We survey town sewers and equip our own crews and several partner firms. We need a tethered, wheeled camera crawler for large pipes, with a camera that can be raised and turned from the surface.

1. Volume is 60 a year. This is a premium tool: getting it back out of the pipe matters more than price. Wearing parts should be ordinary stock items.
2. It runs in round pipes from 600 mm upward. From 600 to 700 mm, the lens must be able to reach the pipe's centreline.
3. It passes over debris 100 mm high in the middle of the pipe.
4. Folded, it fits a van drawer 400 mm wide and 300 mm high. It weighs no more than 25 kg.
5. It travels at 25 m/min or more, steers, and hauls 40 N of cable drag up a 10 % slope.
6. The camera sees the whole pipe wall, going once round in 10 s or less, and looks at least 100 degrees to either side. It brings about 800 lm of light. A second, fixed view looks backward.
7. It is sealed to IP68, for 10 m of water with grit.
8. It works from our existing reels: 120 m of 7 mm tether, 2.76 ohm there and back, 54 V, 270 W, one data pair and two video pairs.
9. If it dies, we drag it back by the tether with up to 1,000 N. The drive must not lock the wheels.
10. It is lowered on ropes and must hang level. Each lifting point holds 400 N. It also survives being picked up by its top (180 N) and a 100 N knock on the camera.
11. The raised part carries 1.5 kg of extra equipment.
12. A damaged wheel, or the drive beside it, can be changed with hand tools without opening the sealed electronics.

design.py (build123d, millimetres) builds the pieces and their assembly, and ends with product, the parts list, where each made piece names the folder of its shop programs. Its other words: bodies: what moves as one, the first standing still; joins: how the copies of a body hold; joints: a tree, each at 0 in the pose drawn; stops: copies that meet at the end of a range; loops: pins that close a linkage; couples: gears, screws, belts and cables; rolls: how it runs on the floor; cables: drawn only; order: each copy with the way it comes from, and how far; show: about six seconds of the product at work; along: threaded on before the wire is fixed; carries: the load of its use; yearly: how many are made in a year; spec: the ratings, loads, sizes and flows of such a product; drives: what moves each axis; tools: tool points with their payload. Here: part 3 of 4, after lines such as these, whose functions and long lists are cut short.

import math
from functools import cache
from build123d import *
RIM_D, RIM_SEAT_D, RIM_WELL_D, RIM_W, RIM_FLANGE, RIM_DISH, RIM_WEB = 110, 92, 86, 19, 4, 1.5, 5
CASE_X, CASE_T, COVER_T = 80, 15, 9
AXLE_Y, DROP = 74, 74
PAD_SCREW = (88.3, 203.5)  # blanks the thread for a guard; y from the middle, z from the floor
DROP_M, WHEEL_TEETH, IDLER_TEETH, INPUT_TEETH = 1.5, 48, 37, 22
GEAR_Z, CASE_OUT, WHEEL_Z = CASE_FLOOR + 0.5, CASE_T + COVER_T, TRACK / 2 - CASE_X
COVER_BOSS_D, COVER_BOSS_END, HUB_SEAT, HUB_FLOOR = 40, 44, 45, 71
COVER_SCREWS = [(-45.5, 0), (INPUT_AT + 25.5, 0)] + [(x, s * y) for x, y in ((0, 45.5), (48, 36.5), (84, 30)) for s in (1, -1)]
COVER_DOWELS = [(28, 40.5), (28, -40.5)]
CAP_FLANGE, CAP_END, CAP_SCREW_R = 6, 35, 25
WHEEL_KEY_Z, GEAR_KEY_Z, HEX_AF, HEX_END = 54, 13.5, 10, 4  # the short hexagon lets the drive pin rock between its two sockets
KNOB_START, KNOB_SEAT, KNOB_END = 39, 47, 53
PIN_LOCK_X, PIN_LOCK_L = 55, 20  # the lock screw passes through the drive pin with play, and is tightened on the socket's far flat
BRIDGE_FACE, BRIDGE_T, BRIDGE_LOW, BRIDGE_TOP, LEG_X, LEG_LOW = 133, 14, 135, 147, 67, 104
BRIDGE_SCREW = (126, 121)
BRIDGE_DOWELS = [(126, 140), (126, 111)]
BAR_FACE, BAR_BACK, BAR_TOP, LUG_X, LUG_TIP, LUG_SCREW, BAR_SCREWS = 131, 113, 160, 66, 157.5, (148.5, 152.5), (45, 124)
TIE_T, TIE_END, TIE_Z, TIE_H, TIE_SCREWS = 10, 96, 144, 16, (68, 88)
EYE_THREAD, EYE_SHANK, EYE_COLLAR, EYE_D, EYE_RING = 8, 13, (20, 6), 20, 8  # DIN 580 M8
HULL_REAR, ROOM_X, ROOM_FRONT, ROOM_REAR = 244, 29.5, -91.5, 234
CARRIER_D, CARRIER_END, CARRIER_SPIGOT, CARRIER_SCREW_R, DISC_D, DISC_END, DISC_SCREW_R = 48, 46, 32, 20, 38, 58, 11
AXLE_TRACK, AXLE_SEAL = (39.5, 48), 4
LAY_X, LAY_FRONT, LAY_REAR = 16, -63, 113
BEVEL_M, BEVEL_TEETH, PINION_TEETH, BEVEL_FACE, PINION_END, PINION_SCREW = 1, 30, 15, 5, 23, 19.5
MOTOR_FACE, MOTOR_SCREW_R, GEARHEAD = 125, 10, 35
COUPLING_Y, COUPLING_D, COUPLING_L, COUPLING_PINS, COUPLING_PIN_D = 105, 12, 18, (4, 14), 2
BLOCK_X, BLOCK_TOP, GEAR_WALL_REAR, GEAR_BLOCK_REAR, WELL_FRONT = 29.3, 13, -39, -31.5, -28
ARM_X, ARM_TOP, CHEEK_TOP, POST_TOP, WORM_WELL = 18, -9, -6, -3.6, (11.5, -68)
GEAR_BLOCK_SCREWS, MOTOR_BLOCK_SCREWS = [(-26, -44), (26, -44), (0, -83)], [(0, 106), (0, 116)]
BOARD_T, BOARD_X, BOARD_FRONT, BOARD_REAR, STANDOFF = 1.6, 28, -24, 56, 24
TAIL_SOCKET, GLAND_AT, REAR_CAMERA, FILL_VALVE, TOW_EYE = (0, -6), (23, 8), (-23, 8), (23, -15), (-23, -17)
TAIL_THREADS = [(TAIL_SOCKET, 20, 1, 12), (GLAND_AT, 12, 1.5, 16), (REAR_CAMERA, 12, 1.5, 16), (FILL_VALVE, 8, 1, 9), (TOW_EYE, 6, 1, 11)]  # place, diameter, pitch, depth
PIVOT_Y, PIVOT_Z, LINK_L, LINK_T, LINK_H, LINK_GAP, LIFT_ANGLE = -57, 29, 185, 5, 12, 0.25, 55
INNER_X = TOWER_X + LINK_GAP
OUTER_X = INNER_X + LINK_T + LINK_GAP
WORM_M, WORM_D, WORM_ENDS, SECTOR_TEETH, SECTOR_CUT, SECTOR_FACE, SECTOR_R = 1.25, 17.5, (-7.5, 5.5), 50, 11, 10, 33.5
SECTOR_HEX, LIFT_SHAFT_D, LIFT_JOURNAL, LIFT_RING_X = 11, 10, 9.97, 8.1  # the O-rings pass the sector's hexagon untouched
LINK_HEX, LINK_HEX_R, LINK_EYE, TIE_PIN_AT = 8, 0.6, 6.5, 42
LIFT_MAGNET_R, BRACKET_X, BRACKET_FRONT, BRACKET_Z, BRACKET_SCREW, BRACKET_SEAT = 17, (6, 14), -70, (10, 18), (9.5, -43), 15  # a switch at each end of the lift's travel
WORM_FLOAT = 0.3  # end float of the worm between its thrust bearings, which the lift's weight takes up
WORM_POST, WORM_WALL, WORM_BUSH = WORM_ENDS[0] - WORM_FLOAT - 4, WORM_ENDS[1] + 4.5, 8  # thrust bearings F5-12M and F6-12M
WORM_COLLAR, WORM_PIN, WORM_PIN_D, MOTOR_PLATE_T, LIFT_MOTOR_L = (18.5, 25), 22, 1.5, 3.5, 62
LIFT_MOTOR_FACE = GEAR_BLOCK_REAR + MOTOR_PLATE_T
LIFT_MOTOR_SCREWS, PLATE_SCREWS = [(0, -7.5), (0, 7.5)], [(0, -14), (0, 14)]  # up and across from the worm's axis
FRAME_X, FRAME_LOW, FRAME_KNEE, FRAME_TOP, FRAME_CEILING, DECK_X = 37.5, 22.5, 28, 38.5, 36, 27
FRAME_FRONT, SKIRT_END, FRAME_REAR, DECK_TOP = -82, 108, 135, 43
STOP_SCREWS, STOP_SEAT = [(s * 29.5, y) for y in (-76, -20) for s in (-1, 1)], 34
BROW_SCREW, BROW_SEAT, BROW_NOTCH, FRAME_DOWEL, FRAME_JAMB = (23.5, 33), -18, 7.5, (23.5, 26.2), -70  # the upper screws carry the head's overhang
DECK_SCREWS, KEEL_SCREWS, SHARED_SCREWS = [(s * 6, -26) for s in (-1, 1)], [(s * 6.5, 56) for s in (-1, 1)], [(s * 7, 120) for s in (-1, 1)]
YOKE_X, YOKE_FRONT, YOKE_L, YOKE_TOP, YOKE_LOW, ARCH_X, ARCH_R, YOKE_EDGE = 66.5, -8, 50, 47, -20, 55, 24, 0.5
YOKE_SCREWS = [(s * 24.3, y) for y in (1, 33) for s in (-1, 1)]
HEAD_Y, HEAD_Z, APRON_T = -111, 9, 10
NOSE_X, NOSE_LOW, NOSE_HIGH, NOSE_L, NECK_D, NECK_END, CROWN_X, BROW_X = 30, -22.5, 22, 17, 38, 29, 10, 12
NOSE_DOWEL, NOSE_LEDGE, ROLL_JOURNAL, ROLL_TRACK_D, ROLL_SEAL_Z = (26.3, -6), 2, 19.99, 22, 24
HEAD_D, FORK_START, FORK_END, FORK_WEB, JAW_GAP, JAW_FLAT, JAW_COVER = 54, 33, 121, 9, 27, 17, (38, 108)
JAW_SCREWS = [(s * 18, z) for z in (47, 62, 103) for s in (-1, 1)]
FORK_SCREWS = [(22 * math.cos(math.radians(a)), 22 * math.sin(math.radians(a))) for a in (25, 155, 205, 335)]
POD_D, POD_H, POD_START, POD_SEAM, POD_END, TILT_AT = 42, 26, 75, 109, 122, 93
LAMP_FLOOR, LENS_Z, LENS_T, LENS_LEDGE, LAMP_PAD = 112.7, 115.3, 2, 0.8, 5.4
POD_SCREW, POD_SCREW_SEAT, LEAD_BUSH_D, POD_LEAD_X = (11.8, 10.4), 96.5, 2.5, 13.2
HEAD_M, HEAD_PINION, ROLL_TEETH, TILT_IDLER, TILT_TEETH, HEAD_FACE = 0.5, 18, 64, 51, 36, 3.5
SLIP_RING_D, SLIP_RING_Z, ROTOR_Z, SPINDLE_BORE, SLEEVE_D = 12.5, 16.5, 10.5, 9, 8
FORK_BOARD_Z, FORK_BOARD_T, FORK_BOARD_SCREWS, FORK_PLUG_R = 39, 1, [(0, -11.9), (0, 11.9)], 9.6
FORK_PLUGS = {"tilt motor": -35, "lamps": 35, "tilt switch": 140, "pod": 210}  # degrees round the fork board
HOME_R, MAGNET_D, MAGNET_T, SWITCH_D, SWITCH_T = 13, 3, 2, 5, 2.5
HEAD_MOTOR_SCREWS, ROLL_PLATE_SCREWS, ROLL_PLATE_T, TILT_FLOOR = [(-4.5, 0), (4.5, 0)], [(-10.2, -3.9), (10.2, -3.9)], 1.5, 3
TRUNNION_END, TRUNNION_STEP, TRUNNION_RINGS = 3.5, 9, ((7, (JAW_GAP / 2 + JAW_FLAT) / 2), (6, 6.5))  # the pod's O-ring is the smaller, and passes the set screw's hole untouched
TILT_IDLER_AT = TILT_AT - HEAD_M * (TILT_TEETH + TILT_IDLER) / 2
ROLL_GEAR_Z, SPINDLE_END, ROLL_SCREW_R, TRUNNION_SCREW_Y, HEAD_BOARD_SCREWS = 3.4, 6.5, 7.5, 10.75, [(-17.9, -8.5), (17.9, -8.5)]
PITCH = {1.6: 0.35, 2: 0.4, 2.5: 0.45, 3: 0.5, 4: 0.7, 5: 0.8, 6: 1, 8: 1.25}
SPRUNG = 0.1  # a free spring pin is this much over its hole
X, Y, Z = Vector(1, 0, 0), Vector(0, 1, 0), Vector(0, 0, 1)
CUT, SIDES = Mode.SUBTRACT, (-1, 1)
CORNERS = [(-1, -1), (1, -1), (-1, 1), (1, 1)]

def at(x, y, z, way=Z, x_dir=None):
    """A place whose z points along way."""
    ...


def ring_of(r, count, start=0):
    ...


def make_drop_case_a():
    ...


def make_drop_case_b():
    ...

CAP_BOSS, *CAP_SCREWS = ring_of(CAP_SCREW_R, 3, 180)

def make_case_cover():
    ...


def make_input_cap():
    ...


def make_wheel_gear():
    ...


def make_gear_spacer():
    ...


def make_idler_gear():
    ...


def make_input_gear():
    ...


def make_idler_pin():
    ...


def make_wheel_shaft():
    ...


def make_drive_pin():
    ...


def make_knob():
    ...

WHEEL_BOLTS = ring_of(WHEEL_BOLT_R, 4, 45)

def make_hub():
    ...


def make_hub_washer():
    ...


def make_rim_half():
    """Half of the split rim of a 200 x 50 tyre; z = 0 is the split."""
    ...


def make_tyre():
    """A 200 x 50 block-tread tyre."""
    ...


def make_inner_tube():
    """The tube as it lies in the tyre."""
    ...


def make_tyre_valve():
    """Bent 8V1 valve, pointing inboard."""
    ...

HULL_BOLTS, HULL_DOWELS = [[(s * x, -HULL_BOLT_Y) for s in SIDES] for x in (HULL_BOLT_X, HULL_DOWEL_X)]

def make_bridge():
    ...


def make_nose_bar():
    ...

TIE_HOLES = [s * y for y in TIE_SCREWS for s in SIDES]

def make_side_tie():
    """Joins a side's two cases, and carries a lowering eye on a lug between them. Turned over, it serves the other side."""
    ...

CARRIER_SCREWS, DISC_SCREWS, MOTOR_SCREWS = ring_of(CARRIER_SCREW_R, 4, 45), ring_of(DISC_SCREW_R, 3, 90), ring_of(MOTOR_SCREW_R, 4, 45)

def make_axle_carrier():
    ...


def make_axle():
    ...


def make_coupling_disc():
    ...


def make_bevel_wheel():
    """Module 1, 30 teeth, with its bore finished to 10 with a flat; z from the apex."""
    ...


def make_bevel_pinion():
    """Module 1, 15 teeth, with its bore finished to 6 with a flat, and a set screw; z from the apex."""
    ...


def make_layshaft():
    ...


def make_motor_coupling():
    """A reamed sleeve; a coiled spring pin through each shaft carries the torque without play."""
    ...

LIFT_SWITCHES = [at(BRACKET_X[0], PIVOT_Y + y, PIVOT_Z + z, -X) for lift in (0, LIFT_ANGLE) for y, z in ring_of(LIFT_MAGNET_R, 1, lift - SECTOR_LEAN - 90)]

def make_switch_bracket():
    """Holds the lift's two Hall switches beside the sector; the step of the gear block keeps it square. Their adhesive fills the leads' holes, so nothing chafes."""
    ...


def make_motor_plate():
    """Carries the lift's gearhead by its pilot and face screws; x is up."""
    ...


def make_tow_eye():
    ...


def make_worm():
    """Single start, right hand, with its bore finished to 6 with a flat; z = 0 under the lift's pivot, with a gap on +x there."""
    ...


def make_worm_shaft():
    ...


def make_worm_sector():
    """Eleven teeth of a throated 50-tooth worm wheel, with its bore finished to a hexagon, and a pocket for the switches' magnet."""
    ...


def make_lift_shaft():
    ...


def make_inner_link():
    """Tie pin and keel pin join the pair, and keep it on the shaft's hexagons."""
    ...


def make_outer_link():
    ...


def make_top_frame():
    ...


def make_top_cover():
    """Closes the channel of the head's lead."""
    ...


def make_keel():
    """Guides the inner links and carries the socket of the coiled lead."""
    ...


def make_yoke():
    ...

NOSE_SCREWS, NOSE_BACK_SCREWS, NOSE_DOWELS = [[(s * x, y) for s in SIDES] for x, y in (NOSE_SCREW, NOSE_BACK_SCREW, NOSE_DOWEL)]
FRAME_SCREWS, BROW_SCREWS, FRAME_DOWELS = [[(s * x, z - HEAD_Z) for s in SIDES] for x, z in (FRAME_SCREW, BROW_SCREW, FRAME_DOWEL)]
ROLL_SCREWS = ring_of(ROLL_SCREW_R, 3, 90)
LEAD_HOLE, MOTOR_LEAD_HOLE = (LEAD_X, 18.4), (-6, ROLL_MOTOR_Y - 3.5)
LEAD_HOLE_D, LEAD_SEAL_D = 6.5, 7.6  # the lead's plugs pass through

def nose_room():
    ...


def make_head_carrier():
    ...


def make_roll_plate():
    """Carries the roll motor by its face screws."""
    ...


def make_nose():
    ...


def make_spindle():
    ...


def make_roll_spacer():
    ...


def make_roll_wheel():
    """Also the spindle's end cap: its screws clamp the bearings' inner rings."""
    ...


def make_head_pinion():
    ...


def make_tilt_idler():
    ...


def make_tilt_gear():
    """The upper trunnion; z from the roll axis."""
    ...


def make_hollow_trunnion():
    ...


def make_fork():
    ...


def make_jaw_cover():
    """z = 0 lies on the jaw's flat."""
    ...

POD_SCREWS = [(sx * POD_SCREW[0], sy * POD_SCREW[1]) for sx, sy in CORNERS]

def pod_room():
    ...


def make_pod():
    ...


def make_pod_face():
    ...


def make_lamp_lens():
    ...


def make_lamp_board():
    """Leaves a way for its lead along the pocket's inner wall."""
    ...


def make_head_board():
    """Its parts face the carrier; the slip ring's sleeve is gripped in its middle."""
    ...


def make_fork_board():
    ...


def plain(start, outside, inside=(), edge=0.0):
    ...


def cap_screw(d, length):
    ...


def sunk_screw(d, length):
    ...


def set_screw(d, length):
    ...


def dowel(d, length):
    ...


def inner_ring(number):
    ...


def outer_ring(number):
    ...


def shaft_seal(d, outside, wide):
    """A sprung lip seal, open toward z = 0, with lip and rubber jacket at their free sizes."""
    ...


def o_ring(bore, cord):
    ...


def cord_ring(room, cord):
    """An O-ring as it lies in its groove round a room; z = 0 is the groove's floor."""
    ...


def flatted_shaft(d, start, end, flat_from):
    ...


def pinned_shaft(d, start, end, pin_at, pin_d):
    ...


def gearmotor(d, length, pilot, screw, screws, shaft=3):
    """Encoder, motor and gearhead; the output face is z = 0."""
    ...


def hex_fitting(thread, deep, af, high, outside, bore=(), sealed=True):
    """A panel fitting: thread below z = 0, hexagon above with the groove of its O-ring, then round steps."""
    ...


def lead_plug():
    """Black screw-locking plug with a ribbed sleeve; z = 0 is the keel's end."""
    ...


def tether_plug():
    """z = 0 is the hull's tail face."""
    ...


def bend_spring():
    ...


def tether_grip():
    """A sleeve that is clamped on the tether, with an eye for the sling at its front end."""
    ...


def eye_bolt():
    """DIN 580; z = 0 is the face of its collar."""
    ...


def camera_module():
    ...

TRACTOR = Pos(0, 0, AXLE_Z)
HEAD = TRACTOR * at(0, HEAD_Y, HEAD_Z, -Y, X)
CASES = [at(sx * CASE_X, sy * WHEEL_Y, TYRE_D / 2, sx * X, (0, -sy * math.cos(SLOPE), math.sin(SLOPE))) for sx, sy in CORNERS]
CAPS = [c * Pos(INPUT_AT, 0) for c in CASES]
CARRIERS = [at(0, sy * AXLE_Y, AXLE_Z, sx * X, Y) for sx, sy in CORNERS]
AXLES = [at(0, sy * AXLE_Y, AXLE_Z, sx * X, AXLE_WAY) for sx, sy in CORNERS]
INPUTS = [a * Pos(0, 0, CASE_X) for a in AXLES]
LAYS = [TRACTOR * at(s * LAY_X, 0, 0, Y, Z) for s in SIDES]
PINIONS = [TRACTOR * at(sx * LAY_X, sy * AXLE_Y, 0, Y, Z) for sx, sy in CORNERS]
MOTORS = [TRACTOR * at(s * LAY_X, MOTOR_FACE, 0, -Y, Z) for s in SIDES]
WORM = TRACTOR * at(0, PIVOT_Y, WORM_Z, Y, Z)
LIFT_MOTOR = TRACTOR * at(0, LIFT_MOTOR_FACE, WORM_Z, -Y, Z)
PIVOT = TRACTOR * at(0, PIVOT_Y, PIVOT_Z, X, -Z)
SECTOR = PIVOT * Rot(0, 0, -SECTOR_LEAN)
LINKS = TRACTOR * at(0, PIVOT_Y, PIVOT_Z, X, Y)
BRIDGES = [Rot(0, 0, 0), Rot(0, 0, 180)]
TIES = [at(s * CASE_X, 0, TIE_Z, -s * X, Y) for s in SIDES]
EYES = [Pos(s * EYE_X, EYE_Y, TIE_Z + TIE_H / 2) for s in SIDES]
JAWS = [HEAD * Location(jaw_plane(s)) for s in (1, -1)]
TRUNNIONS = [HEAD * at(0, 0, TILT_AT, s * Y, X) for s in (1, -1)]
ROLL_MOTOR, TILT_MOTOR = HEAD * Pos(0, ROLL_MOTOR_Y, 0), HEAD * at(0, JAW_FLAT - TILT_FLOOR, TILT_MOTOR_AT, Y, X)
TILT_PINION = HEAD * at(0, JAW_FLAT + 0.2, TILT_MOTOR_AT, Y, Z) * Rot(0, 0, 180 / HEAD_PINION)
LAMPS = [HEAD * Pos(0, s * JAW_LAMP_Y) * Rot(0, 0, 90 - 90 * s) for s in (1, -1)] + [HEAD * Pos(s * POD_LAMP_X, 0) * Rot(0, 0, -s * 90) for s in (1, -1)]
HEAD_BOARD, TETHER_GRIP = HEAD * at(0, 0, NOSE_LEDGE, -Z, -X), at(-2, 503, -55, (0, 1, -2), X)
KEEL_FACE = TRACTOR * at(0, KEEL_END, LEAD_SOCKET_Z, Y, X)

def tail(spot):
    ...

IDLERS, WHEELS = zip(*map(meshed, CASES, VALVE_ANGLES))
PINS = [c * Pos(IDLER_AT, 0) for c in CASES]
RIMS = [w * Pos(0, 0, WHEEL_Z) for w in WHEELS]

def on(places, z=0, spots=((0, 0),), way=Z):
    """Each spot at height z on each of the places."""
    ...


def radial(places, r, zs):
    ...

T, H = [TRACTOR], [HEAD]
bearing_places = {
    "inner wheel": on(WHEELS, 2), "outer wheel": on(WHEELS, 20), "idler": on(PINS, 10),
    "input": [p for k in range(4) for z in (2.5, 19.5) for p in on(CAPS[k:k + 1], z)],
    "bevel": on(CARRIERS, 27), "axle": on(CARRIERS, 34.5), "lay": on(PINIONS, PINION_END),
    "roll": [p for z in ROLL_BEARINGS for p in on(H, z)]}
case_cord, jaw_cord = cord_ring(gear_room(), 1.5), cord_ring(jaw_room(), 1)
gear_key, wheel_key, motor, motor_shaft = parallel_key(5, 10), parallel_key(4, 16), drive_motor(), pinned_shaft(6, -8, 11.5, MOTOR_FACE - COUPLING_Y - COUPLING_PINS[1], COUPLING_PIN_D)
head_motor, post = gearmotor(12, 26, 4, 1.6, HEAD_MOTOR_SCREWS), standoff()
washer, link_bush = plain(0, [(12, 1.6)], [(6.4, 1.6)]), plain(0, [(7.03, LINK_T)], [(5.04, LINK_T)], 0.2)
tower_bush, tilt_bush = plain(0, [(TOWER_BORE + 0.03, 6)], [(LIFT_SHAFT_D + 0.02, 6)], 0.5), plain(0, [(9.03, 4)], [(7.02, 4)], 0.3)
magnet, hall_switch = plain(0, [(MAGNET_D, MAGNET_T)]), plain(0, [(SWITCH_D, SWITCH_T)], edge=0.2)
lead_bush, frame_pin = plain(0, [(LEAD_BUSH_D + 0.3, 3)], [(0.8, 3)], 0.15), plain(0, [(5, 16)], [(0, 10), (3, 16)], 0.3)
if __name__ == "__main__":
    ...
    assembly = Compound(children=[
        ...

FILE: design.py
        *[p * cap_screw(3, 14) for p in on(T, ARM_TOP, GEAR_BLOCK_SCREWS[2:])],  # Post screw
        *[p * cap_screw(4, 25) for p in on(T, BLOCK_TOP - 6, MOTOR_BLOCK_SCREWS)],  # Motor block screw
        *[p * motor for p in MOTORS],  # Drive motor
        *[p * motor_shaft for p in MOTORS],  # Drive motor shaft
        *[p * cap_screw(3, 35) for p in on(MOTORS, MOTOR_FACE - AXLE_Y - PINION_END, MOTOR_SCREWS)],  # Motor screw
        *[p * make_motor_coupling() for p in on(LAYS, COUPLING_Y)],  # Motor coupling
        *[p * dowel(COUPLING_PIN_D + SPRUNG, COUPLING_D) for p in radial(on(LAYS, COUPLING_Y), -COUPLING_D / 2, COUPLING_PINS)],  # Coupling spring pin
        *[p * make_layshaft() for p in LAYS],  # Layshaft
        *[p * make_bevel_pinion() for p in PINIONS],  # Bevel pinion
        *[p * set_screw(3, 3) for p in radial(PINIONS, 5.5, [PINION_SCREW])],  # Pinion screw
        *[p * inner_ring(696) for p in bearing_places["lay"][:2]],  # Pinion bearing inner
        *[p * outer_ring(696) for p in bearing_places["lay"][:2]],  # Pinion bearing outer
        *[p * inner_ring(686) for p in bearing_places["lay"][2:]],  # Layshaft bearing inner
        *[p * outer_ring(686) for p in bearing_places["lay"][2:]],  # Layshaft bearing outer
        *[p * make_axle_carrier() for p in CARRIERS],  # Axle carrier
        *[p * o_ring(29.5, 1.5) for p in on(CARRIERS, 34.5)],  # Carrier O-ring
        *[p * cap_screw(3, 8) for p in on(CARRIERS, CARRIER_END - 4.5, CARRIER_SCREWS)],  # Carrier screw
        *[p * inner_ring(6803) for p in bearing_places["bevel"]],  # Bevel bearing inner
        *[p * outer_ring(6803) for p in bearing_places["bevel"]],  # Bevel bearing outer
        *[p * inner_ring(6801) for p in bearing_places["axle"]],  # Axle bearing inner
        *[p * outer_ring(6801) for p in bearing_places["axle"]],  # Axle bearing outer
        *[c * at(0, 0, AXLE_TRACK[0] + 0.05 + z, way) * shaft_seal(14, 22, AXLE_SEAL) for c in CARRIERS for z, way in ((0, Z), (2 * AXLE_SEAL, -Z))],  # Axle seal
        *[p * make_axle() for p in AXLES],  # Axle
        *[p * make_bevel_wheel() for p in on(AXLES, LAY_X)],  # Bevel wheel
        *[p * sunk_screw(4, 10) for p in on(AXLES, LAY_X + 6.1, way=-Z)],  # Bevel screw
        *[p * make_coupling_disc() for p in AXLES],  # Coupling disc
        *[p * sunk_screw(4, 10) for p in on(AXLES, DISC_END, DISC_SCREWS)],  # Disc screw
        *[a * at(0, (HEX_AF + 0.1) / 2 - PIN_LOCK_L, PIN_LOCK_X, -Y) * set_screw(3, PIN_LOCK_L) for a in AXLES],  # Pin lock screw
        tail(TAIL_SOCKET) * hex_fitting(20, 9, 24, 4, [(18, 20)]),  # Tail socket-1
        tail(TAIL_SOCKET) * tether_plug(),  # Tether plug-1
        tail(TAIL_SOCKET) * Pos(0, 0, 93) * bend_spring(),  # Bend spring-1
        tail(GLAND_AT) * hex_fitting(12, 8, 15, 3.5, [(12, 5.5), (16.7, 17), (13, 22)], [(7, 30)]),  # Lead gland-1
        tail(REAR_CAMERA) * hex_fitting(12, 8, 15, 3, [(14, 12)], [(11, 1)]),  # Rear camera-1
        tail(FILL_VALVE) * hex_fitting(8, 7, 11, 4, [(7.7, 12), (9.5, 22)]),  # Fill valve-1
        *[p * o_ring(20, 1) for p in on([tail(TAIL_SOCKET)], 0.25)],  # Socket O-ring
        *[p * o_ring(12, 1) for p in on([tail(GLAND_AT), tail(REAR_CAMERA)], 0.25)],  # Gland O-ring
        *[p * o_ring(8, 1) for p in on([tail(FILL_VALVE)], 0.25)],  # Valve O-ring

        tail(TOW_EYE) * make_tow_eye(),  # Tow eye-1
        TRACTOR * TETHER_GRIP * tether_grip(),  # Tether grip-1

        WORM * make_worm(),  # Worm-1
        WORM * make_worm_shaft(),  # Worm shaft-1
        WORM * at(-5, 0, WORM_PIN, X) * dowel(WORM_PIN_D + SPRUNG, 10),  # Worm spring pin-1
        WORM * plain(WORM_POST - WORM_BUSH, [(8.03, WORM_POST)], [(5.04, WORM_POST)], 0.3),  # Worm bush-1
        WORM * Pos(0, 0, WORM_WALL) * plain(0, [(8.03, WORM_BUSH)], [(6.04, WORM_BUSH)], 0.3),  # Rear worm bush-1
        WORM * plain(WORM_POST, [(12, WORM_POST + 1.2)], [(5.2, WORM_POST + 1.2)], 0.2),  # Thrust bearing outer-1
        WORM * plain(WORM_POST + 1.25, [(11.8, WORM_ENDS[0] - WORM_FLOAT)], [(5, WORM_ENDS[0] - WORM_FLOAT)], 0.2),  # Thrust bearing inner-1
        WORM * plain(WORM_ENDS[1], [(11.8, WORM_WALL - 1.25)], [(6, WORM_WALL - 1.25)], 0.2),  # Worm bearing inner-1
        WORM * plain(WORM_WALL - 1.2, [(12, WORM_WALL)], [(6.2, WORM_WALL)], 0.2),  # Worm bearing outer-1
        LIFT_MOTOR * gearmotor(20, LIFT_MOTOR_L, 10, 2, LIFT_MOTOR_SCREWS, 4),  # Lift motor-1
        LIFT_MOTOR * pinned_shaft(4, -5, 10.5, LIFT_MOTOR_FACE - PIVOT_Y - WORM_PIN, WORM_PIN_D),  # Lift motor shaft-1
        LIFT_MOTOR * make_motor_plate(),  # Motor plate-1
        *[p * cap_screw(2, 4) for p in on([LIFT_MOTOR], MOTOR_PLATE_T - 2.2, LIFT_MOTOR_SCREWS)],  # Lift motor screw
        *[p * cap_screw(3, 10) for p in on([LIFT_MOTOR], 0, PLATE_SCREWS, -Z)],  # Motor plate screw
        TRACTOR * make_switch_bracket(),  # Switch bracket-1
        TRACTOR * Pos(*BRACKET_SCREW, BRACKET_SEAT) * cap_screw(2.5, 10),  # Bracket screw-1
        *[TRACTOR * p * hall_switch for p in on(LIFT_SWITCHES, -SWITCH_T)],  # Lift switch
        SECTOR * make_worm_sector(),  # Worm sector-1
        PIVOT * make_lift_shaft(),  # Lift shaft-1
        *[PIVOT * at(0, 0, s * (SECTOR_FACE / 2 + 0.1), s * Z) * tower_bush for s in SIDES],  # Tower bush
        *[PIVOT * Pos(0, 0, s * LIFT_RING_X) * o_ring(8.5, 1) for s in SIDES],  # Lift shaft O-ring
        *[LINKS * at(0, 0, s * INNER_X, s * Z, X) * make_inner_link() for s in SIDES],  # Inner link
        *[LINKS * at(0, 0, s * OUTER_X, s * Z, X) * make_outer_link() for s in SIDES],  # Outer link
        *[LINKS * at(y, 0, s * x, s * Z) * link_bush for y, x in ((LINK_L / 2, INNER_X), (0, OUTER_X)) for s in SIDES],  # Link bush
        LINKS * Pos(LINK_L / 2, 0, -20) * dowel(5, 40),  # Middle pin-1
        LINKS * Pos(LINK_L, 0, -16) * dowel(5, 32),  # Keel pin-1
        LINKS * Pos(TIE_PIN_AT, 0, -16) * dowel(5, 32),  # Tie pin-1
        *[LINKS * at(LINK_L, 0, s * OUTER_X, s * Z) * dowel(5, 10) for s in SIDES],  # Slide pin
        *[LINKS * at(0, 0, s * OUTER_X, s * Z) * frame_pin for s in SIDES],  # Frame pin
        TRACTOR * make_top_frame(),  # Top frame-1
        TRACTOR * make_keel(),  # Keel-1
        TRACTOR * make_top_cover(),  # Top cover-1
        TRACTOR * make_yoke(),  # Yoke-1
        *[p * cap_screw(3, 12) for p in on(T, STOP_SEAT, STOP_SCREWS)],  # Stop screw
        *[p * sunk_screw(3, 6) for p in on(T, FRAME_TOP, KEEL_SCREWS)],  # Keel screw
        *[p * sunk_screw(3, 10) for p in on(T, DECK_TOP, DECK_SCREWS + SHARED_SCREWS)],  # Top cover screw
        *[p * sunk_screw(3, 16) for p in on(T, YOKE_TOP, YOKE_SCREWS)],  # Yoke screw
        KEEL_FACE * hex_fitting(16, 7, 19, 4, [(14, 16)], sealed=False),  # Lead socket-1
        KEEL_FACE * lead_plug(),  # Lead plug-1

        HEAD * make_head_carrier(),  # Head carrier-1
        *[p * cap_screw(3, 30) for p in on(H, -5, FRAME_SCREWS)],  # Frame screw
        *[p * cap_screw(4, 20) for p in on(H, BROW_SEAT, BROW_SCREWS)],  # Brow screw
        *[p * dowel(3, 8) for p in on(H, HEAD_Y - FRAME_FRONT - 4, FRAME_DOWELS) + on(H, -4, NOSE_DOWELS)],  # Head dowel
        HEAD_BOARD * make_head_board(),  # Head board-1
        *[p * cap_screw(2, 5) for p in on([HEAD_BOARD], BOARD_T, HEAD_BOARD_SCREWS) + on(H, FORK_BOARD_Z + FORK_BOARD_T, FORK_BOARD_SCREWS)],  # Head board screw
        HEAD * Pos(0, 0, FORK_BOARD_Z) * make_fork_board(),  # Fork board-1
        HEAD * plain(SLIP_RING_Z, [(SLIP_RING_D, FORK_BOARD_Z)], edge=0.3),  # Slip ring-1
        HEAD * plain(ROTOR_Z, [(5, SLIP_RING_Z)], edge=0.3),  # Slip ring rotor-1
        HEAD * plain(-1, [(SLEEVE_D, SLIP_RING_Z - 1.5)], [(4.7, SLIP_RING_Z - 1.5)]),  # Slip ring sleeve-1
        *[p * head_motor for p in (ROLL_MOTOR, TILT_MOTOR)],  # Head motor
        ROLL_MOTOR * flatted_shaft(3, -5, ROLL_GEAR_Z + HEAD_FACE, ROLL_GEAR_Z),  # Roll motor shaft-1
        TILT_PINION * flatted_shaft(3, -5.2 - TILT_FLOOR, HEAD_FACE, 0),  # Tilt motor shaft-1
        *[p * cap_screw(1.6, 4) for p in on([ROLL_MOTOR], ROLL_PLATE_T, HEAD_MOTOR_SCREWS) + on([TILT_MOTOR], TILT_FLOOR - 1.7, HEAD_MOTOR_SCREWS)],  # Head motor screw
        ROLL_MOTOR * make_roll_plate(),  # Roll plate-1
        *[p * cap_screw(2, 5) for p in on([ROLL_MOTOR], ROLL_PLATE_T, ROLL_PLATE_SCREWS)],  # Roll plate screw
        HEAD * Pos(*LEAD_HOLE, HEAD_Y - FRAME_FRONT) * plain(0, [(LEAD_SEAL_D + 1, 6)], [(3, 6)], 0.5),  # Lead seal-1
        *[p * lead_bush for p in on(H, POD_SEAM, [(s * POD_LEAD_X, 0) for s in (1, -1)])],  # Lead bush
        *[p * make_head_pinion() for p in (ROLL_MOTOR * Pos(0, 0, ROLL_GEAR_Z), TILT_PINION)],  # Head pinion
        HEAD * make_nose(),  # Nose-1
        HEAD * Pos(0, 0, -0.25) * cord_ring(nose_room(), 1),  # Nose seal-1
        *[p * cap_screw(4, 18) for p in on(H, NOSE_L - 5, NOSE_SCREWS)],  # Nose screw
        *[p * cap_screw(3, 12) for p in on(H, 3.5 - APRON_T, NOSE_BACK_SCREWS, -Z)],  # Nose back screw
        *[p * inner_ring(6804) for p in bearing_places["roll"]],  # Roll bearing inner
        *[p * outer_ring(6804) for p in bearing_places["roll"]],  # Roll bearing outer
        HEAD * make_roll_spacer(),  # Roll spacer-1
        HEAD * at(0, 0, NECK_END, -Z) * shaft_seal(ROLL_TRACK_D, 32, NECK_END - ROLL_SEAL_Z),  # Roll seal-1
        HEAD * make_spindle(),  # Spindle-1
        HEAD * Pos(0, 0, FORK_START + 2.5) * o_ring(27.5, 1.5),  # Spindle O-ring-1
        HEAD * make_roll_wheel(),  # Roll wheel-1
        *[p * sunk_screw(2.5, 8) for p in on(H, ROLL_GEAR_Z, ROLL_SCREWS, -Z)],  # Roll wheel screw
        *[p * magnet for p in (HEAD * Pos(0, -HOME_R, ROLL_GEAR_Z), HEAD * at(0, -POD_H / 2, TILT_AT - HOME_R, Y), SECTOR * Pos(LIFT_MAGNET_R, 0, SECTOR_FACE / 2 - MAGNET_T))],  # Home magnet
        HEAD * at(0, -JAW_FLAT, TILT_AT - HOME_R, Y) * hall_switch,  # Tilt switch-1
        HEAD * make_fork(),  # Fork-1
        *[p * sunk_screw(2.5, 8) for p in on(H, NECK_END + 1, FORK_SCREWS, -Z)],  # Fork screw
        *[p * make_jaw_cover() for p in JAWS],  # Jaw cover
        *[p * jaw_cord for p in on(JAWS, -0.25)],  # Jaw seal
        *[p * cap_screw(2, 5) for p in on(JAWS, 1.5, JAW_SCREWS)],  # Jaw screw
        *[p * tilt_bush for p in on(TRUNNIONS, JAW_FLAT - 3.9)],  # Tilt bush
        *[p * o_ring(5.5, 1) for p in on(TRUNNIONS, TRUNNION_RINGS[0][1])],  # Jaw O-ring
        *[p * o_ring(4.5, 1) for p in on(TRUNNIONS, TRUNNION_RINGS[1][1])],  # Trunnion O-ring
        TRUNNIONS[0] * make_tilt_gear(),  # Tilt gear-1
        TRUNNIONS[1] * make_hollow_trunnion(),  # Hollow trunnion-1
        TRUNNIONS[1] * plain(TRUNNION_END - 0.5, [(2.69, JAW_FLAT + 1.2), (4, JAW_FLAT + 1.7)], [(1.7, JAW_FLAT + 1.7)]),  # Trunnion liner-1
        *[p * set_screw(2.5, 6) for p in radial(TRUNNIONS, 9, [TRUNNION_SCREW_Y])],  # Trunnion screw
        HEAD * at(0, JAW_FLAT + 0.2, TILT_IDLER_AT, Y, -Z) * make_tilt_idler(),  # Tilt idler-1
        HEAD * at(0, JAW_GAP / 2, TILT_IDLER_AT, Y) * dowel(3, 8),  # Tilt idler pin-1
        HEAD * make_pod(),  # Pod-1
        HEAD * Pos(0, 0, POD_SEAM - 0.75) * cord_ring(pod_room(), 1),  # Pod seal-1
        HEAD * make_pod_face(),  # Pod face-1
        *[p * cap_screw(1.6, 16) for p in on(H, POD_SCREW_SEAT, POD_SCREWS, -Z)],  # Pod screw
        HEAD * camera_module(),  # Camera-1
        HEAD * plain(POD_END - 4.5, [(17.9, POD_END - 2.5)], edge=0.2),  # Window-1
        *[p * make_lamp_board() for p in on(LAMPS, LAMP_FLOOR)],  # Lamp board
        *[p * make_lamp_lens() for p in on(LAMPS, LENS_Z)],  # Lamp lens

        *[p * make_bridge() for p in BRIDGES],  # Bridge
        *[p * cap_screw(6, 16) for p in on(BRIDGES, BRIDGE_LOW + 6, HULL_BOLTS, -Z)],  # Hull bolt
        *[p * dowel(5, 16) for p in on(BRIDGES, BRIDGE_TOP - 10, HULL_DOWELS)],  # Hull dowel
        *[at(sx * (CASE_X - 5.5), sy * y, z, sx * X) * dowel(5, 10) for sx, sy in CORNERS for y, z in BRIDGE_DOWELS],  # Bridge dowel
        *[at(sx * LEG_X, sy * BRIDGE_SCREW[0], BRIDGE_SCREW[1], -sx * X) * cap_screw(5, 16) for sx, sy in CORNERS],  # Bridge screw
        Pos(0, 0, 0) * make_nose_bar(),  # Nose bar-1
        *[at(s * LUG_X, -LUG_SCREW[0], LUG_SCREW[1], -s * X) * cap_screw(5, 20) for s in SIDES],  # Lug screw
        *[at(s * BAR_SCREWS[0], -BAR_SCREWS[1], BRIDGE_LOW + 4, -Z) * cap_screw(4, 16) for s in SIDES],  # Nose bar screw
        *[p * make_side_tie() for p in TIES],  # Side tie
        *[p * cap_screw(5, 12) for p in on(TIES, TIE_T, [(x, 0) for x in TIE_HOLES])],  # Tie screw
        *[p * eye_bolt() for p in EYES],  # Lowering eye
        *[CASES[k] * make_drop_case_a() for k in (1, 2)],  # Drop case A
        *[CASES[k] * make_drop_case_b() for k in (0, 3)],  # Drop case B
        *[at(sx * (CASE_X + CASE_T), sy * PAD_SCREW[0], PAD_SCREW[1], sx * X) * sunk_screw(2.5, 8) for sx, sy in CORNERS],  # Pad screw
        *[p * make_case_cover() for p in CASES],  # Case cover
        *[p * case_cord for p in on(CASES, CASE_T - 1.15)],  # Case seal
        *[p * dowel(3, 16) for p in on(CASES, 3, COVER_DOWELS)],  # Cover dowel
        *[p * sunk_screw(3, 14) for p in on(CASES, CASE_OUT, COVER_SCREWS)],  # Cover screw
        *[p * make_input_cap() for p in CAPS],  # Input cap
        *[p * o_ring(29.5, 1.5) for p in on(CAPS, 21.8)],  # Cap O-ring
        *[p * cap_screw(3, 10) for p in on(CAPS, CASE_OUT + CAP_FLANGE, CAP_SCREWS)],  # Cap screw
        *[p * cap_screw(3, 6) for p in on(CAPS, CASE_OUT + CAP_FLANGE, [CAP_BOSS])],  # Cap boss screw
        *[p * shaft_seal(17, 37, 7) for p in on(CAPS, CAP_END - 1, way=-Z)],  # Cap seal
        *[p * shaft_seal(17, 26, 6) for p in on(CAPS, -5.5)],  # Input seal
        *[p * inner_ring(6803) for p in bearing_places["input"]],  # Input bearing inner
        *[p * outer_ring(6803) for p in bearing_places["input"]],  # Input bearing outer
        *[p * make_input_gear() for p in INPUTS],  # Input gear
        *[p * make_drive_pin() for p in INPUTS],  # Drive pin
        *[p * make_knob() for p in INPUTS],  # Knob
        *[p * sunk_screw(4, 12) for p in on(INPUTS, KNOB_END)],  # Knob screw
        *[p * make_idler_pin() for p in PINS],  # Idler pin
        *[p * inner_ring(6000) for p in bearing_places["idler"]],  # Idler bearing inner
        *[p * outer_ring(6000) for p in bearing_places["idler"]],  # Idler bearing outer
        *[p * make_idler_gear() for p in IDLERS],  # Idler gear
        *[p * make_wheel_shaft() for p in WHEELS],  # Wheel shaft
        *[p * make_wheel_gear() for p in WHEELS],  # Wheel gear
        *[p * make_gear_spacer() for p in WHEELS],  # Gear spacer
        *[p * gear_key for p in on(WHEELS, GEAR_KEY_Z, [(4.5, 0)])],  # Gear key
        *[p * wheel_key for p in on(WHEELS, WHEEL_KEY_Z, [(3.6, 0)])],  # Wheel key
        *[p * inner_ring(6802) for p in bearing_places["inner wheel"]],  # Case bearing inner
        *[p * outer_ring(6802) for p in bearing_places["inner wheel"]],  # Case bearing outer
        *[p * inner_ring(6002) for p in bearing_places["outer wheel"]],  # Wheel bearing inner
        *[p * outer_ring(6002) for p in bearing_places["outer wheel"]],  # Wheel bearing outer
        *[c * at(0, 0, z, way) * shaft_seal(15, 26, 7) for c in CASES for z, way in ((30, Z), (COVER_BOSS_END, -Z))],  # Wheel seal
        *[p * make_hub() for p in WHEELS],  # Hub
        *[p * make_hub_washer() for p in WHEELS],  # Hub washer
        *[p * sunk_screw(6, 14) for p in on(WHEELS, HUB_FLOOR + 4.5)],  # Hub screw
        *[r * at(0, 0, 0, s * Z, X) * make_rim_half() for r in RIMS for s in SIDES],  # Rim half
        *[p * washer for p in on(RIMS, RIM_WEB, WHEEL_BOLTS)],  # Wheel washer
        *[p * cap_screw(6, 20) for p in on(RIMS, RIM_WEB + 1.6, WHEEL_BOLTS)],  # Wheel bolt
        *[p * make_tyre() for p in RIMS],  # Tyre
        *[p * make_inner_tube() for p in RIMS],  # Inner tube
        *[p * make_tyre_valve() for p in RIMS],  # Tyre valve
    ])


# ================================================================ the product
def names(name, count, first=1):
    return [f"{name}-{first + k}" for k in range(count)]


def batch(k, *kinds):
    """The copies that belong to corner or side k; a kind is a name, or (name, copies to each)."""
    return [copy for kind in kinds for name, n in [kind if isinstance(kind, tuple) else (kind, 1)] for copy in names(name, n, k * n + 1)]


def rings(name, number):
    return [f"{name} inner-{number}", f"{name} outer-{number}"]


def put(copies, way=None, travel=30):
    step = {"put": [copies] if isinstance(copies, str) else copies}
    return step if way is None else {**step, "from": list(way), "travel": travel}


def group(name, *steps):
    return {"group": name, "steps": list(steps)}


def spot(place, x=0, y=0, z=0):
    return list((place * Pos(x, y, z)).position)


def hinge(name, parent, place, axis, **more):
    return {"name": name, "type": "hinge", "on": parent, "moves": name, "at": spot(place), "axis": list(axis), **more}


def cable(d, finish, place, *runs):
    """runs: a body's name, then its points (x, y, z) or (x, y, z, direction) in the coordinates of place."""
    rows, body = [], None
    for item in runs:
        if isinstance(item, str):
            body = item
        else:
            rows.append((body, Vector(item[:3]), item[3] if len(item) > 3 else None))
    through = []
    for k, (body, point, way) in enumerate(rows):
        way = Vector(way if way is not None else rows[min(k + 1, len(rows) - 1)][1] - rows[max(k - 1, 0)][1]).normalized()
        through.append([body, spot(place, *point), list(Vector(spot(place, *way)) - place.position)])
    return {"d": d, "finish": finish, "through": through}


COIL_R, COIL_AXIS = 12.5, [(0, 246, 35), (0, 290, 45), (0, 326, 56), (0, 353, 61), (0, 379, 58)]


def coil():
    """The turns of the orange lead, from the plug rearward, four points to a turn."""
    points = []
    for k in range(4 * len(COIL_AXIS) - 2):
        turn, part = min(k // 4, len(COIL_AXIS) - 2), k / 4 - min(k // 4, len(COIL_AXIS) - 2)
        a, b, angle = Vector(COIL_AXIS[turn]), Vector(COIL_AXIS[turn + 1]), k * math.pi / 2
        points.append((*(a + (b - a) * part + Vector(math.sin(angle), 0, math.cos(angle)) * COIL_R), (b - a) / (2 * math.pi) + Vector(math.cos(angle), 0, -math.sin(angle)) * COIL_R))
    return points


def made(material, finish, *pieces, **more):
    return {name: {"folder": name.lower().replace(" ", "_"), "material": material, "finish": finish, **more} for name in pieces}


def bought(what, *pieces, **more):
    return {name: {"bought": what, **more} for name in pieces}


def stainless(what, *pieces):
    return bought(what, *pieces, finish="stainless steel", material="stainless steel 304")


def rubber(what, *pieces):
    return bought(what, *pieces, finish="black rubber", material="rubber NBR")


def bronze(size, piece):
    return bought(f"solid bronze plain bush {size}", piece, finish="bronze", material="phosphor bronze")


def bearing(number, *uses):
    return bought(f"BEARING {number}", *(f"{use} {ring}" for use in uses for ring in ("inner", "outer")))


def fork_plug(name):
    """Where a lead leaves its socket on the fork board."""
    return (*ring_of(FORK_PLUG_R, 1, FORK_PLUGS[name])[0], FORK_BOARD_Z + FORK_BOARD_T, Z)


def thread(male, d, pitch, z0, z1, x=0, y=0):
    return {"male": male, "d": d, "pitch": pitch, "from": [x, y, z0], "to": [x, y, z1]}


ALUMINIUM, SATIN = "aluminium 6061-T6", "aluminium"
DRIVE_MOTOR = "DC motor 26 mm, 36 V 75 W peak, with 35:1 planetary gearhead, cross-drilled shaft and encoder"
LIFT_GEARMOTOR = "DC motor 20 mm, 12 V 5 W, with 231:1 planetary gearhead (0.8 N m), cross-drilled shaft and encoder"
WORM_SET = "worm set 50:1, module 1.25, centres 40"
HEAD_MOTOR = "DC motor 12 mm, 12 V 1 W, with 298:1 gearhead, slip clutch (0.2 N m) and encoder"
PLACES = ["front right", "front left", "rear right", "rear left"]
HANDS = ["right", "left"]
CASE_COPIES = ["Drop case B-1", "Drop case A-1", "Drop case A-2", "Drop case B-2"]
MOTOR_RPM, MOTOR_RATED, MOTOR_PEAK, DRIVE_EFFICIENCY = 7500, 0.046, 0.092, 0.72
DRIVE_RATIO = GEARHEAD * BEVEL_TEETH / PINION_TEETH * WHEEL_TEETH / INPUT_TEETH
EACH = range(4)


def axle_steps(k):
    """The bevel wheel's bearing is pressed on at the bench; its outer ring slides into the carrier, and the bevel screw draws it to the shoulder."""
    out = CORNERS[k][0] * X
    return [group(f"bevel {k + 1}", put(batch(k, "Bevel wheel")), put(rings("Bevel bearing", k + 1), out, 15)),
            group(f"axle {k + 1}", put(batch(k, "Axle carrier")), put(rings("Axle bearing", k + 1), out, 20), *(put(seal, out, 15) for seal in batch(k, ("Axle seal", 2))), put(batch(k, "Axle"), out),
                  put(f"@bevel {k + 1}", -out, 20), put(batch(k, "Bevel screw"), -out, 15), put(batch(k, "Carrier O-ring"), -out, 20)),
            put(f"@axle {k + 1}", out), put(batch(k, ("Carrier screw", 4)), out, 20), put(batch(k, "Coupling disc"), out, 15), put(batch(k, ("Disc screw", 3)), out, 15)]


def case_steps(k):
    out = CORNERS[k][0] * X
    radially = Plane(WHEELS[k]).x_dir
    return [group(f"idler {k + 1}", put(batch(k, "Idler gear")), put(rings("Idler bearing", k + 1), out, 15)),
            group(f"shaft {k + 1}", put(batch(k, "Wheel shaft")), put(batch(k, "Gear key"), radially, 10), put(batch(k, "Wheel gear"), out, 70), put(batch(k, "Gear spacer"), out, 60),
                  put(rings("Wheel bearing", k + 1), out, 60), put(rings("Case bearing", k + 1), -out, 15)),
            group(f"input {k + 1}", put(batch(k, "Input gear")), put(rings("Input bearing", 2 * k + 1), -out, 20), put(rings("Input bearing", 2 * k + 2), out, 20)),
            group(f"cap {k + 1}", put(batch(k, "Input cap")), put(batch(k, "Cap O-ring"), -out, 15), put(batch(k, "Cap seal"), out, 15)),
            group(f"case {k + 1}", put(CASE_COPIES[k]), put(batch(k, "Idler pin", ("Cover dowel", 2), "Pad screw"), out, 20),
                  put(f"@shaft {k + 1}", out, 20), put(f"@idler {k + 1}", out, 20), put(f"@input {k + 1}", out), put(batch(k, "Input seal"), -out, 15), put(batch(k, "Case seal"), out, 10),
                  put(batch(k, "Case cover"), out, 60), put(batch(k, ("Cover screw", len(COVER_SCREWS))), out, 20), put(f"@cap {k + 1}", out, 20), put(batch(k, ("Cap screw", 2), "Cap boss screw"), out, 15),
                  *(put(seal, out, 45) for seal in batch(k, ("Wheel seal", 2))), put(batch(k, "Wheel key"), radially, 10))]


def side_steps(side):
    out = SIDES[side] * X
    return [group(f"{HANDS[side]} side", put(batch(side, "Side tie")), put(f"@case {side + 1}", out, 10), put(f"@case {side + 3}", out, 10), put(batch(side, ("Tie screw", 4)), -out, 20)),
            put([pin for k in (side, side + 2) for pin in batch(k, ("Bridge dowel", 2))], out, 15), put(f"@{HANDS[side]} side", out), put([f"Bridge screw-{k + 1}" for k in (side, side + 2)], -out, 25)]


def wheel_steps(k):
    out = CORNERS[k][0] * X
    inner, outer = batch(k, ("Rim half", 2))
    return [put(batch(k, "Drive pin"), out, 70), put(batch(k, "Pin lock screw"), -Plane(AXLES[k]).y_dir, 30), put(batch(k, "Knob"), out, 15), put(batch(k, "Knob screw"), out, 15),
            group(f"wheel {k + 1}", put(batch(k, "Inner tube", "Tyre valve")), {**put(batch(k, "Tyre")), "in_place": "opened"}, put(inner, -out, 45), put(outer, out), put(batch(k, "Hub"), -out, 50),
                  put(batch(k, ("Wheel washer", 4)), out, 20), put(batch(k, ("Wheel bolt", 4)), out)),
            put(f"@wheel {k + 1}", out, 60), put(batch(k, "Hub washer"), out), put(batch(k, "Hub screw"), out)]


def both(name, first=1, inward=1, travel=30):
    return [put(f"{name}-{first + k}", inward * s * X, travel) for k, s in enumerate(SIDES)]


product = {
    "name": "Tethered four-wheel sewer inspection crawler",
    "yearly": 60,
    "pieces": {
        **made(ALUMINIUM, SATIN, "Hull", threads=[{"male": False, "d": d, "pitch": pitch, "from": [x, HULL_REAR, z], "to": [x, HULL_REAR - deep, z]} for (x, z), d, pitch, deep in TAIL_THREADS]),
        **made(ALUMINIUM, SATIN, "Lid", "Gear block", "Motor block", "Motor plate", "Switch bracket", "Bridge", "Nose bar", "Side tie", "Drop case A", "Drop case B", "Case cover", "Input cap", "Knob",
               "Top frame", "Top cover", "Keel", "Yoke", "Head carrier", "Nose", "Fork", "Jaw cover", "Pod", "Pod face"),
        **made(ALUMINIUM, SATIN, "Rim half", inside="black paint"),
        **made(ALUMINIUM, "black paint", "Axle carrier"),
        **made("stainless steel 303", "stainless steel", "Coupling disc", "Drive pin", "Idler pin", "Gear spacer", "Hub", "Hub washer", "Roll spacer", "Tilt gear", "Hollow trunnion"),
        **made("stainless steel 303", "stainless steel", "Tow eye", threads=[thread(True, 6, 1, -2, -9)]),
        **made("stainless steel 304", "stainless steel", "Roll plate"),
        **made("stainless steel 316", "stainless steel", "Outer link"),
        **made("alloy steel 42CrMo4", "steel", "Wheel gear", "Idler gear", "Worm shaft", "Layshaft", "Motor coupling"),
        **made("stainless steel 420", "stainless steel", "Input gear", "Axle", "Wheel shaft", "Spindle", "Lift shaft", "Inner link"),
        **made("brass C360", "brass", "Roll wheel", "Head pinion", "Tilt idler"),
        **made("acrylic", "clear", "Lamp lens"),
        **made("FR4", "green plastic", "Drive board", "Power board", "Head board", "Fork board"),
        **made("FR4", "#e6e9b8 plastic", "Lamp board"),
        **bought("pneumatic tyre 200 x 50, block tread", "Tyre", finish="black rubber", material="rubber NR", grams=380),
        **bought("inner tube 200 x 50 with bent 8V1 valve", "Inner tube", finish="black rubber", material="rubber EPDM", grams=75),
        **bought("inner tube 200 x 50 with bent 8V1 valve", "Tyre valve", finish="brass", material="brass C360", grams=12),
        **bought(DRIVE_MOTOR, "Drive motor", finish="blackened steel", grams=265, threads=[thread(False, 3, 0.5, 0, -8, x, y) for x, y in MOTOR_SCREWS]),
        **bought(DRIVE_MOTOR, "Drive motor shaft", finish="steel"),
        **bought(LIFT_GEARMOTOR, "Lift motor", finish="blackened steel", grams=55, threads=[thread(False, 2, 0.4, 0, -3.6, x, y) for x, y in LIFT_MOTOR_SCREWS]),
        **bought(LIFT_GEARMOTOR, "Lift motor shaft", finish="steel"),
        **bought(HEAD_MOTOR, "Head motor", finish="steel", grams=15, threads=[thread(False, 1.6, 0.35, 0, -3.6, x, y) for x, y in HEAD_MOTOR_SCREWS]),
        **bought(HEAD_MOTOR, "Roll motor shaft", "Tilt motor shaft", finish="steel"),
        **bought("straight bevel gear, module 1, 30 teeth, hardened, bore 10 with flat", "Bevel wheel", finish="steel", material="case-hardening steel 16MnCr5", grams=26),
        **bought("straight bevel pinion, module 1, 15 teeth, hardened, bore 6 with flat", "Bevel pinion", finish="steel", material="case-hardening steel 16MnCr5", grams=8,
                 threads=[{"male": False, "d": 3, "pitch": 0.5, "from": [6, 0, PINION_SCREW], "to": [2.5, 0, PINION_SCREW]}]),
        **bought(f"{WORM_SET}: worm, hardened and ground, bore 6 with flat", "Worm", finish="steel", material="case-hardening steel 16MnCr5", grams=22),
        **bought(f"{WORM_SET}: throated wheel of nickel-aluminium bronze C63020, quenched and tempered, yield at least 500 MPa, cut to a sector, hexagon bore {SECTOR_HEX}", "Worm sector", finish="bronze", material="phosphor bronze"),  # C63020
        **bought("SmCo disc magnet 3 x 2", "Home magnet", finish="steel", grams=0.1),
        **bought("Hall switch, potted capsule 5 x 2.5 with lead, 3.3 V", "Tilt switch", "Lift switch", finish="black plastic", grams=0.3),
        **bought("thick-film power resistor TO-247, insulated base, 39 ohm 100 W", "Brake resistor", finish="black plastic", grams=6),

        **bought("eye bolt DIN 580 M8, A4, 140 kg", "Lowering eye", finish="stainless steel", material="stainless steel 316", threads=[thread(True, EYE_THREAD, PITCH[EYE_THREAD], 0, -EYE_SHANK)]),
        **bought("silicone sleeve 4.7 x 8 x 16", "Slip ring sleeve", finish="white plastic", material="silicone"),
        **bought("cable pulling grip with eye for 7 mm cable, 3 kN", "Tether grip", finish="stainless steel", material="stainless steel 316"),
        **bought("capsule slip ring 12.5 mm, 12 ways, 2 A, board mount", "Slip ring", "Slip ring rotor", finish="black plastic", material="PBT-GF30"),
        **bought("camera module 16 mm, 1080p, 12 V 1 W", "Camera", finish="black plastic", grams=9),
        **bought("sapphire window 18 x 2", "Window", finish="clear", material="glass", grams=2),
        **bought("rear camera M12 with LED ring, IP68, 12 V 1 W", "Rear camera", finish="stainless steel", grams=18, threads=[thread(True, 12, 1.5, 0, -8)]),
        **bought("10-pin connector M20, IP68, 60 V 5 A: panel socket", "Tail socket", finish="stainless steel", grams=65, threads=[thread(True, 20, 1, 0, -9), thread(True, 18, 1, 20, 6)]),
        **bought("10-pin connector M20, IP68, 60 V 5 A: cable plug", "Tether plug", finish="stainless steel", grams=230, threads=[thread(False, 18, 1, 6, 20)]),
        **bought("bend relief 18 x 90, stainless wire", "Bend spring", finish="stainless steel", material="stainless spring steel 301", grams=22),
        **bought("8-pin connector M16, IP68, 30 V 2 A: potted socket", "Lead socket", finish="stainless steel", grams=24, threads=[thread(True, 16, 1, 0, -7), thread(True, 14, 1, 16, 5)]),
        **bought("8-pin connector M16, IP68, 30 V 2 A: cable plug", "Lead plug", finish="black plastic", grams=35, threads=[thread(False, 14, 1, 5, 16)]),
        **bought("cable gland M12, IP68", "Lead gland", finish="chrome", grams=14, threads=[thread(True, 12, 1.5, 0, -8)]),
        **bought("fill valve 8V1 with cap, M8 x 1", "Fill valve", finish="brass", material="brass C360", grams=12, threads=[thread(True, 8, 1, 0, -7)]),
        **bought("hexagon standoff M2.5 x 24, male and female", "Standoff", finish="brass", material="brass C360", grams=3, threads=[thread(True, 2.5, 0.45, 0, -6), thread(False, 2.5, 0.45, STANDOFF, STANDOFF - 7)]),
        **bronze("10 x 13 x 6", "Tower bush"), **bronze("5 x 7 x 5", "Link bush"), **bronze("7 x 9 x 4", "Tilt bush"), **bronze("5 x 8 x 8", "Worm bush"), **bronze("6 x 8 x 8", "Rear worm bush"),
        **bought("thrust ball bearing F5-12M, 5 x 12 x 4", "Thrust bearing inner", "Thrust bearing outer", finish="steel", material="bearing steel 100Cr6"),
        **bought("thrust ball bearing F6-12M, 6 x 12 x 4.5", "Worm bearing inner", "Worm bearing outer", finish="steel", material="bearing steel 100Cr6"),
        **rubber("NBR cable seal 3 x 8.6 x 6, on the lead", "Lead seal"), **rubber("NBR wire seal and grommet 0.8 x 2.8 x 3", "Lead bush"),
        **bought("PTFE grommet sleeve 1.7 x 2.7 x 15", "Trunnion liner", finish="white plastic", material="PTFE"),
        **bearing(686, "Layshaft bearing"), **bearing(696, "Pinion bearing"), **bearing(6801, "Axle bearing"), **bearing(6802, "Case bearing"),
        **bearing(6803, "Bevel bearing", "Input bearing"), **bearing(6804, "Roll bearing"), **bearing(6000, "Idler bearing"), **bearing(6002, "Wheel bearing"),
        **rubber("pressure shaft seal 14 x 22 x 4, NBR, 5 bar", "Axle seal"), **rubber("pressure shaft seal 17 x 37 x 7, NBR, 5 bar", "Cap seal"), **rubber("pressure shaft seal 17 x 26 x 6, NBR, 5 bar", "Input seal"),
        **rubber("pressure shaft seal 15 x 26 x 7, NBR, 5 bar", "Wheel seal"), **rubber("pressure shaft seal 22 x 32 x 5 with dust lip, NBR, 5 bar", "Roll seal"),
        **rubber("ORING 29.5x1.5", "Carrier O-ring", "Cap O-ring"), **rubber("ORING 27.5x1.5", "Spindle O-ring"), **rubber("ORING 8.5x1", "Lift shaft O-ring"), **rubber("ORING 4.5x1", "Trunnion O-ring"),
        **rubber("ORING 20x1", "Socket O-ring"), **rubber("ORING 12x1", "Gland O-ring"), **rubber("ORING 8x1", "Valve O-ring"), **rubber("ORING 5.5x1", "Jaw O-ring"),
        **rubber("NBR O-ring, 1.5 cord, 770 long", "Lid seal"), **rubber("NBR O-ring, 1.5 cord, 435 long", "Case seal"), **rubber("NBR O-ring, 1 cord, 163 long", "Nose seal"),
        **rubber("NBR O-ring, 1 cord, 170 long", "Jaw seal"), **rubber("NBR O-ring, 1 cord, 85 long", "Pod seal"),
        **stainless("parallel key DIN 6885 5 x 5 x 10", "Gear key"), **stainless("parallel key DIN 6885 4 x 4 x 16", "Wheel key"),
        **stainless("ISO4762 M1.6x4", "Head motor screw"), **stainless("ISO4762 M1.6x16", "Pod screw"), **stainless("ISO4762 M2x4", "Lift motor screw"), **stainless("ISO4762 M2.5x10", "Bracket screw"),
        **stainless("ISO4762 M2x5", "Head board screw", "Jaw screw", "Roll plate screw"), **stainless("ISO4762 M2.5x6", "Board screw"), **stainless("ISO4762 M3x6", "Cap boss screw"), **stainless("ISO4762 M2.5x25", "Belly screw"),
        **stainless("ISO4762 M3x8", "Carrier screw"), **stainless("ISO4762 M3x10", "Cap screw", "Motor plate screw", "Resistor screw"), **stainless("ISO4762 M3x12", "Stop screw", "Nose back screw"), **stainless("ISO4762 M3x14", "Post screw"),
        **stainless("ISO4762 M3x30", "Gear block screw", "Frame screw"), **stainless("ISO4762 M3x35", "Motor screw"), **stainless("ISO4762 M4x16", "Nose bar screw"), **stainless("ISO4762 M4x18", "Nose screw"),
        **stainless("ISO4762 M4x20", "Brow screw"), **stainless("ISO4762 M4x25", "Motor block screw"), **stainless("ISO4762 M5x12", "Tie screw"), **stainless("ISO4762 M5x16", "Bridge screw"), **stainless("ISO4762 M5x20", "Lug screw"),
        **stainless("ISO4762 M6x16", "Hull bolt"), **stainless("ISO4762 M6x20", "Wheel bolt"), **stainless("ISO7089 M6", "Wheel washer"),
        **stainless("ISO10642 M2.5x8", "Lid screw", "Fork screw", "Roll wheel screw", "Pad screw"), **stainless("ISO10642 M3x6", "Keel screw"), **stainless("ISO10642 M3x10", "Top cover screw"), **stainless("ISO10642 M3x14", "Cover screw"),
        **stainless("ISO10642 M3x16", "Yoke screw"), **stainless("ISO10642 M4x10", "Bevel screw", "Disc screw"), **stainless("ISO10642 M4x12", "Knob screw"), **stainless("ISO10642 M6x14", "Hub screw"),
        **stainless("ISO4026 M2.5x6", "Trunnion screw"), **bought("ISO4026 M3x3", "Pinion screw", finish="blackened steel", material="alloy steel 42CrMo4"),  # class 45H
        **bought("coiled spring pin ISO 8748, 2 x 12", "Coupling spring pin", finish="blackened steel", material="spring steel"),  # shears at 10 N m
        **bought("coiled spring pin ISO 8748, 1.5 x 10", "Worm spring pin", finish="blackened steel", material="spring steel"),  # shears at 3.8 N m
        **stainless("ISO4026 M3x20", "Pin lock screw"), **stainless("pull dowel 5 x 16, tapped M3", "Frame pin"),
        **stainless("ISO2338 3x8", "Tilt idler pin", "Block dowel", "Head dowel"), **stainless("ISO2338 3x16", "Cover dowel"), **stainless("ISO2338 5x10", "Slide pin", "Bridge dowel"),
        **stainless("ISO2338 5x16", "Hull dowel"), **stainless("ISO2338 5x32", "Keel pin", "Tie pin"), **stainless("ISO2338 5x40", "Middle pin"),
    },
    "bodies": {
        "chassis": ["Hull-1"],
        **{f"{PLACES[k]} wheel": batch(k, "Wheel shaft", "Wheel gear", "Gear spacer", "Gear key", "Wheel key", "Case bearing inner", "Wheel bearing inner", "Hub", "Hub washer", "Hub screw",
                                      ("Rim half", 2), ("Wheel washer", 4), ("Wheel bolt", 4), "Tyre", "Inner tube", "Tyre valve") for k in EACH},
        **{f"{PLACES[k]} idler": batch(k, "Idler gear", "Idler bearing outer") for k in EACH},
        **{f"{PLACES[k]} axle": batch(k, "Axle", "Bevel wheel", "Bevel screw", "Bevel bearing inner", "Axle bearing inner", "Coupling disc", ("Disc screw", 3), "Pin lock screw", "Drive pin", "Knob", "Knob screw",
                                     "Input gear", ("Input bearing inner", 2)) for k in EACH},
        **{f"{HANDS[k]} layshaft": batch(k, "Layshaft", "Motor coupling", ("Coupling spring pin", 2), "Drive motor shaft", "Pinion bearing inner", "Layshaft bearing inner")
           + [c for j in (k, k + 2) for c in batch(j, "Bevel pinion", "Pinion screw")] for k in (0, 1)},
        "worm": batch(0, "Worm", "Worm shaft", "Worm spring pin", "Thrust bearing inner", "Worm bearing inner", "Lift motor shaft"),
        "lift": batch(0, "Lift shaft", "Worm sector", ("Lift shaft O-ring", 2), ("Inner link", 2), ("Link bush", 2), "Keel pin", "Tie pin") + ["Home magnet-3"],
        "outer links": batch(0, ("Outer link", 2), "Middle pin", ("Slide pin", 2)) + names("Link bush", 2, 3),
        "top frame": batch(0, "Top frame", "Keel", "Top cover", "Yoke", ("Frame pin", 2), ("Stop screw", 4), ("Keel screw", 2), ("Top cover screw", 4), ("Yoke screw", 4), "Lead socket", "Lead plug", "Head carrier",
                           ("Frame screw", 2), ("Brow screw", 2), ("Head dowel", 4), "Head board", ("Head board screw", 2), "Slip ring rotor", "Slip ring sleeve", "Head motor", ("Head motor screw", 2),
                           "Nose", "Nose seal", ("Nose screw", 2), ("Nose back screw", 2), "Roll plate", ("Roll plate screw", 2), "Lead seal", ("Roll bearing outer", 2), "Roll seal"),
        "roll pinion": ["Roll motor shaft-1", "Head pinion-1"],
        "head roll": batch(0, "Spindle", "Spindle O-ring", "Roll wheel", ("Roll wheel screw", 3), "Home magnet", "Roll spacer", ("Roll bearing inner", 2), "Slip ring", "Fork board", "Fork", ("Fork screw", 4),
                           ("Jaw cover", 2), ("Jaw seal", 2), ("Jaw screw", 12), ("Tilt bush", 2), "Tilt idler pin", "Tilt switch", ("Lamp board", 2), ("Lamp lens", 2))
                     + batch(1, "Head motor", ("Head motor screw", 2), ("Head board screw", 2)),
        "tilt pinion": ["Tilt motor shaft-1", "Head pinion-2"],
        "tilt idler": ["Tilt idler-1"],
        "pod tilt": batch(0, "Pod", "Pod seal", "Pod face", ("Pod screw", 4), "Camera", "Window", "Tilt gear", "Hollow trunnion", "Trunnion liner", ("Jaw O-ring", 2), ("Trunnion O-ring", 2), ("Trunnion screw", 2), ("Lead bush", 2))
                    + batch(1, ("Lamp board", 2), ("Lamp lens", 2), "Home magnet"),
    },
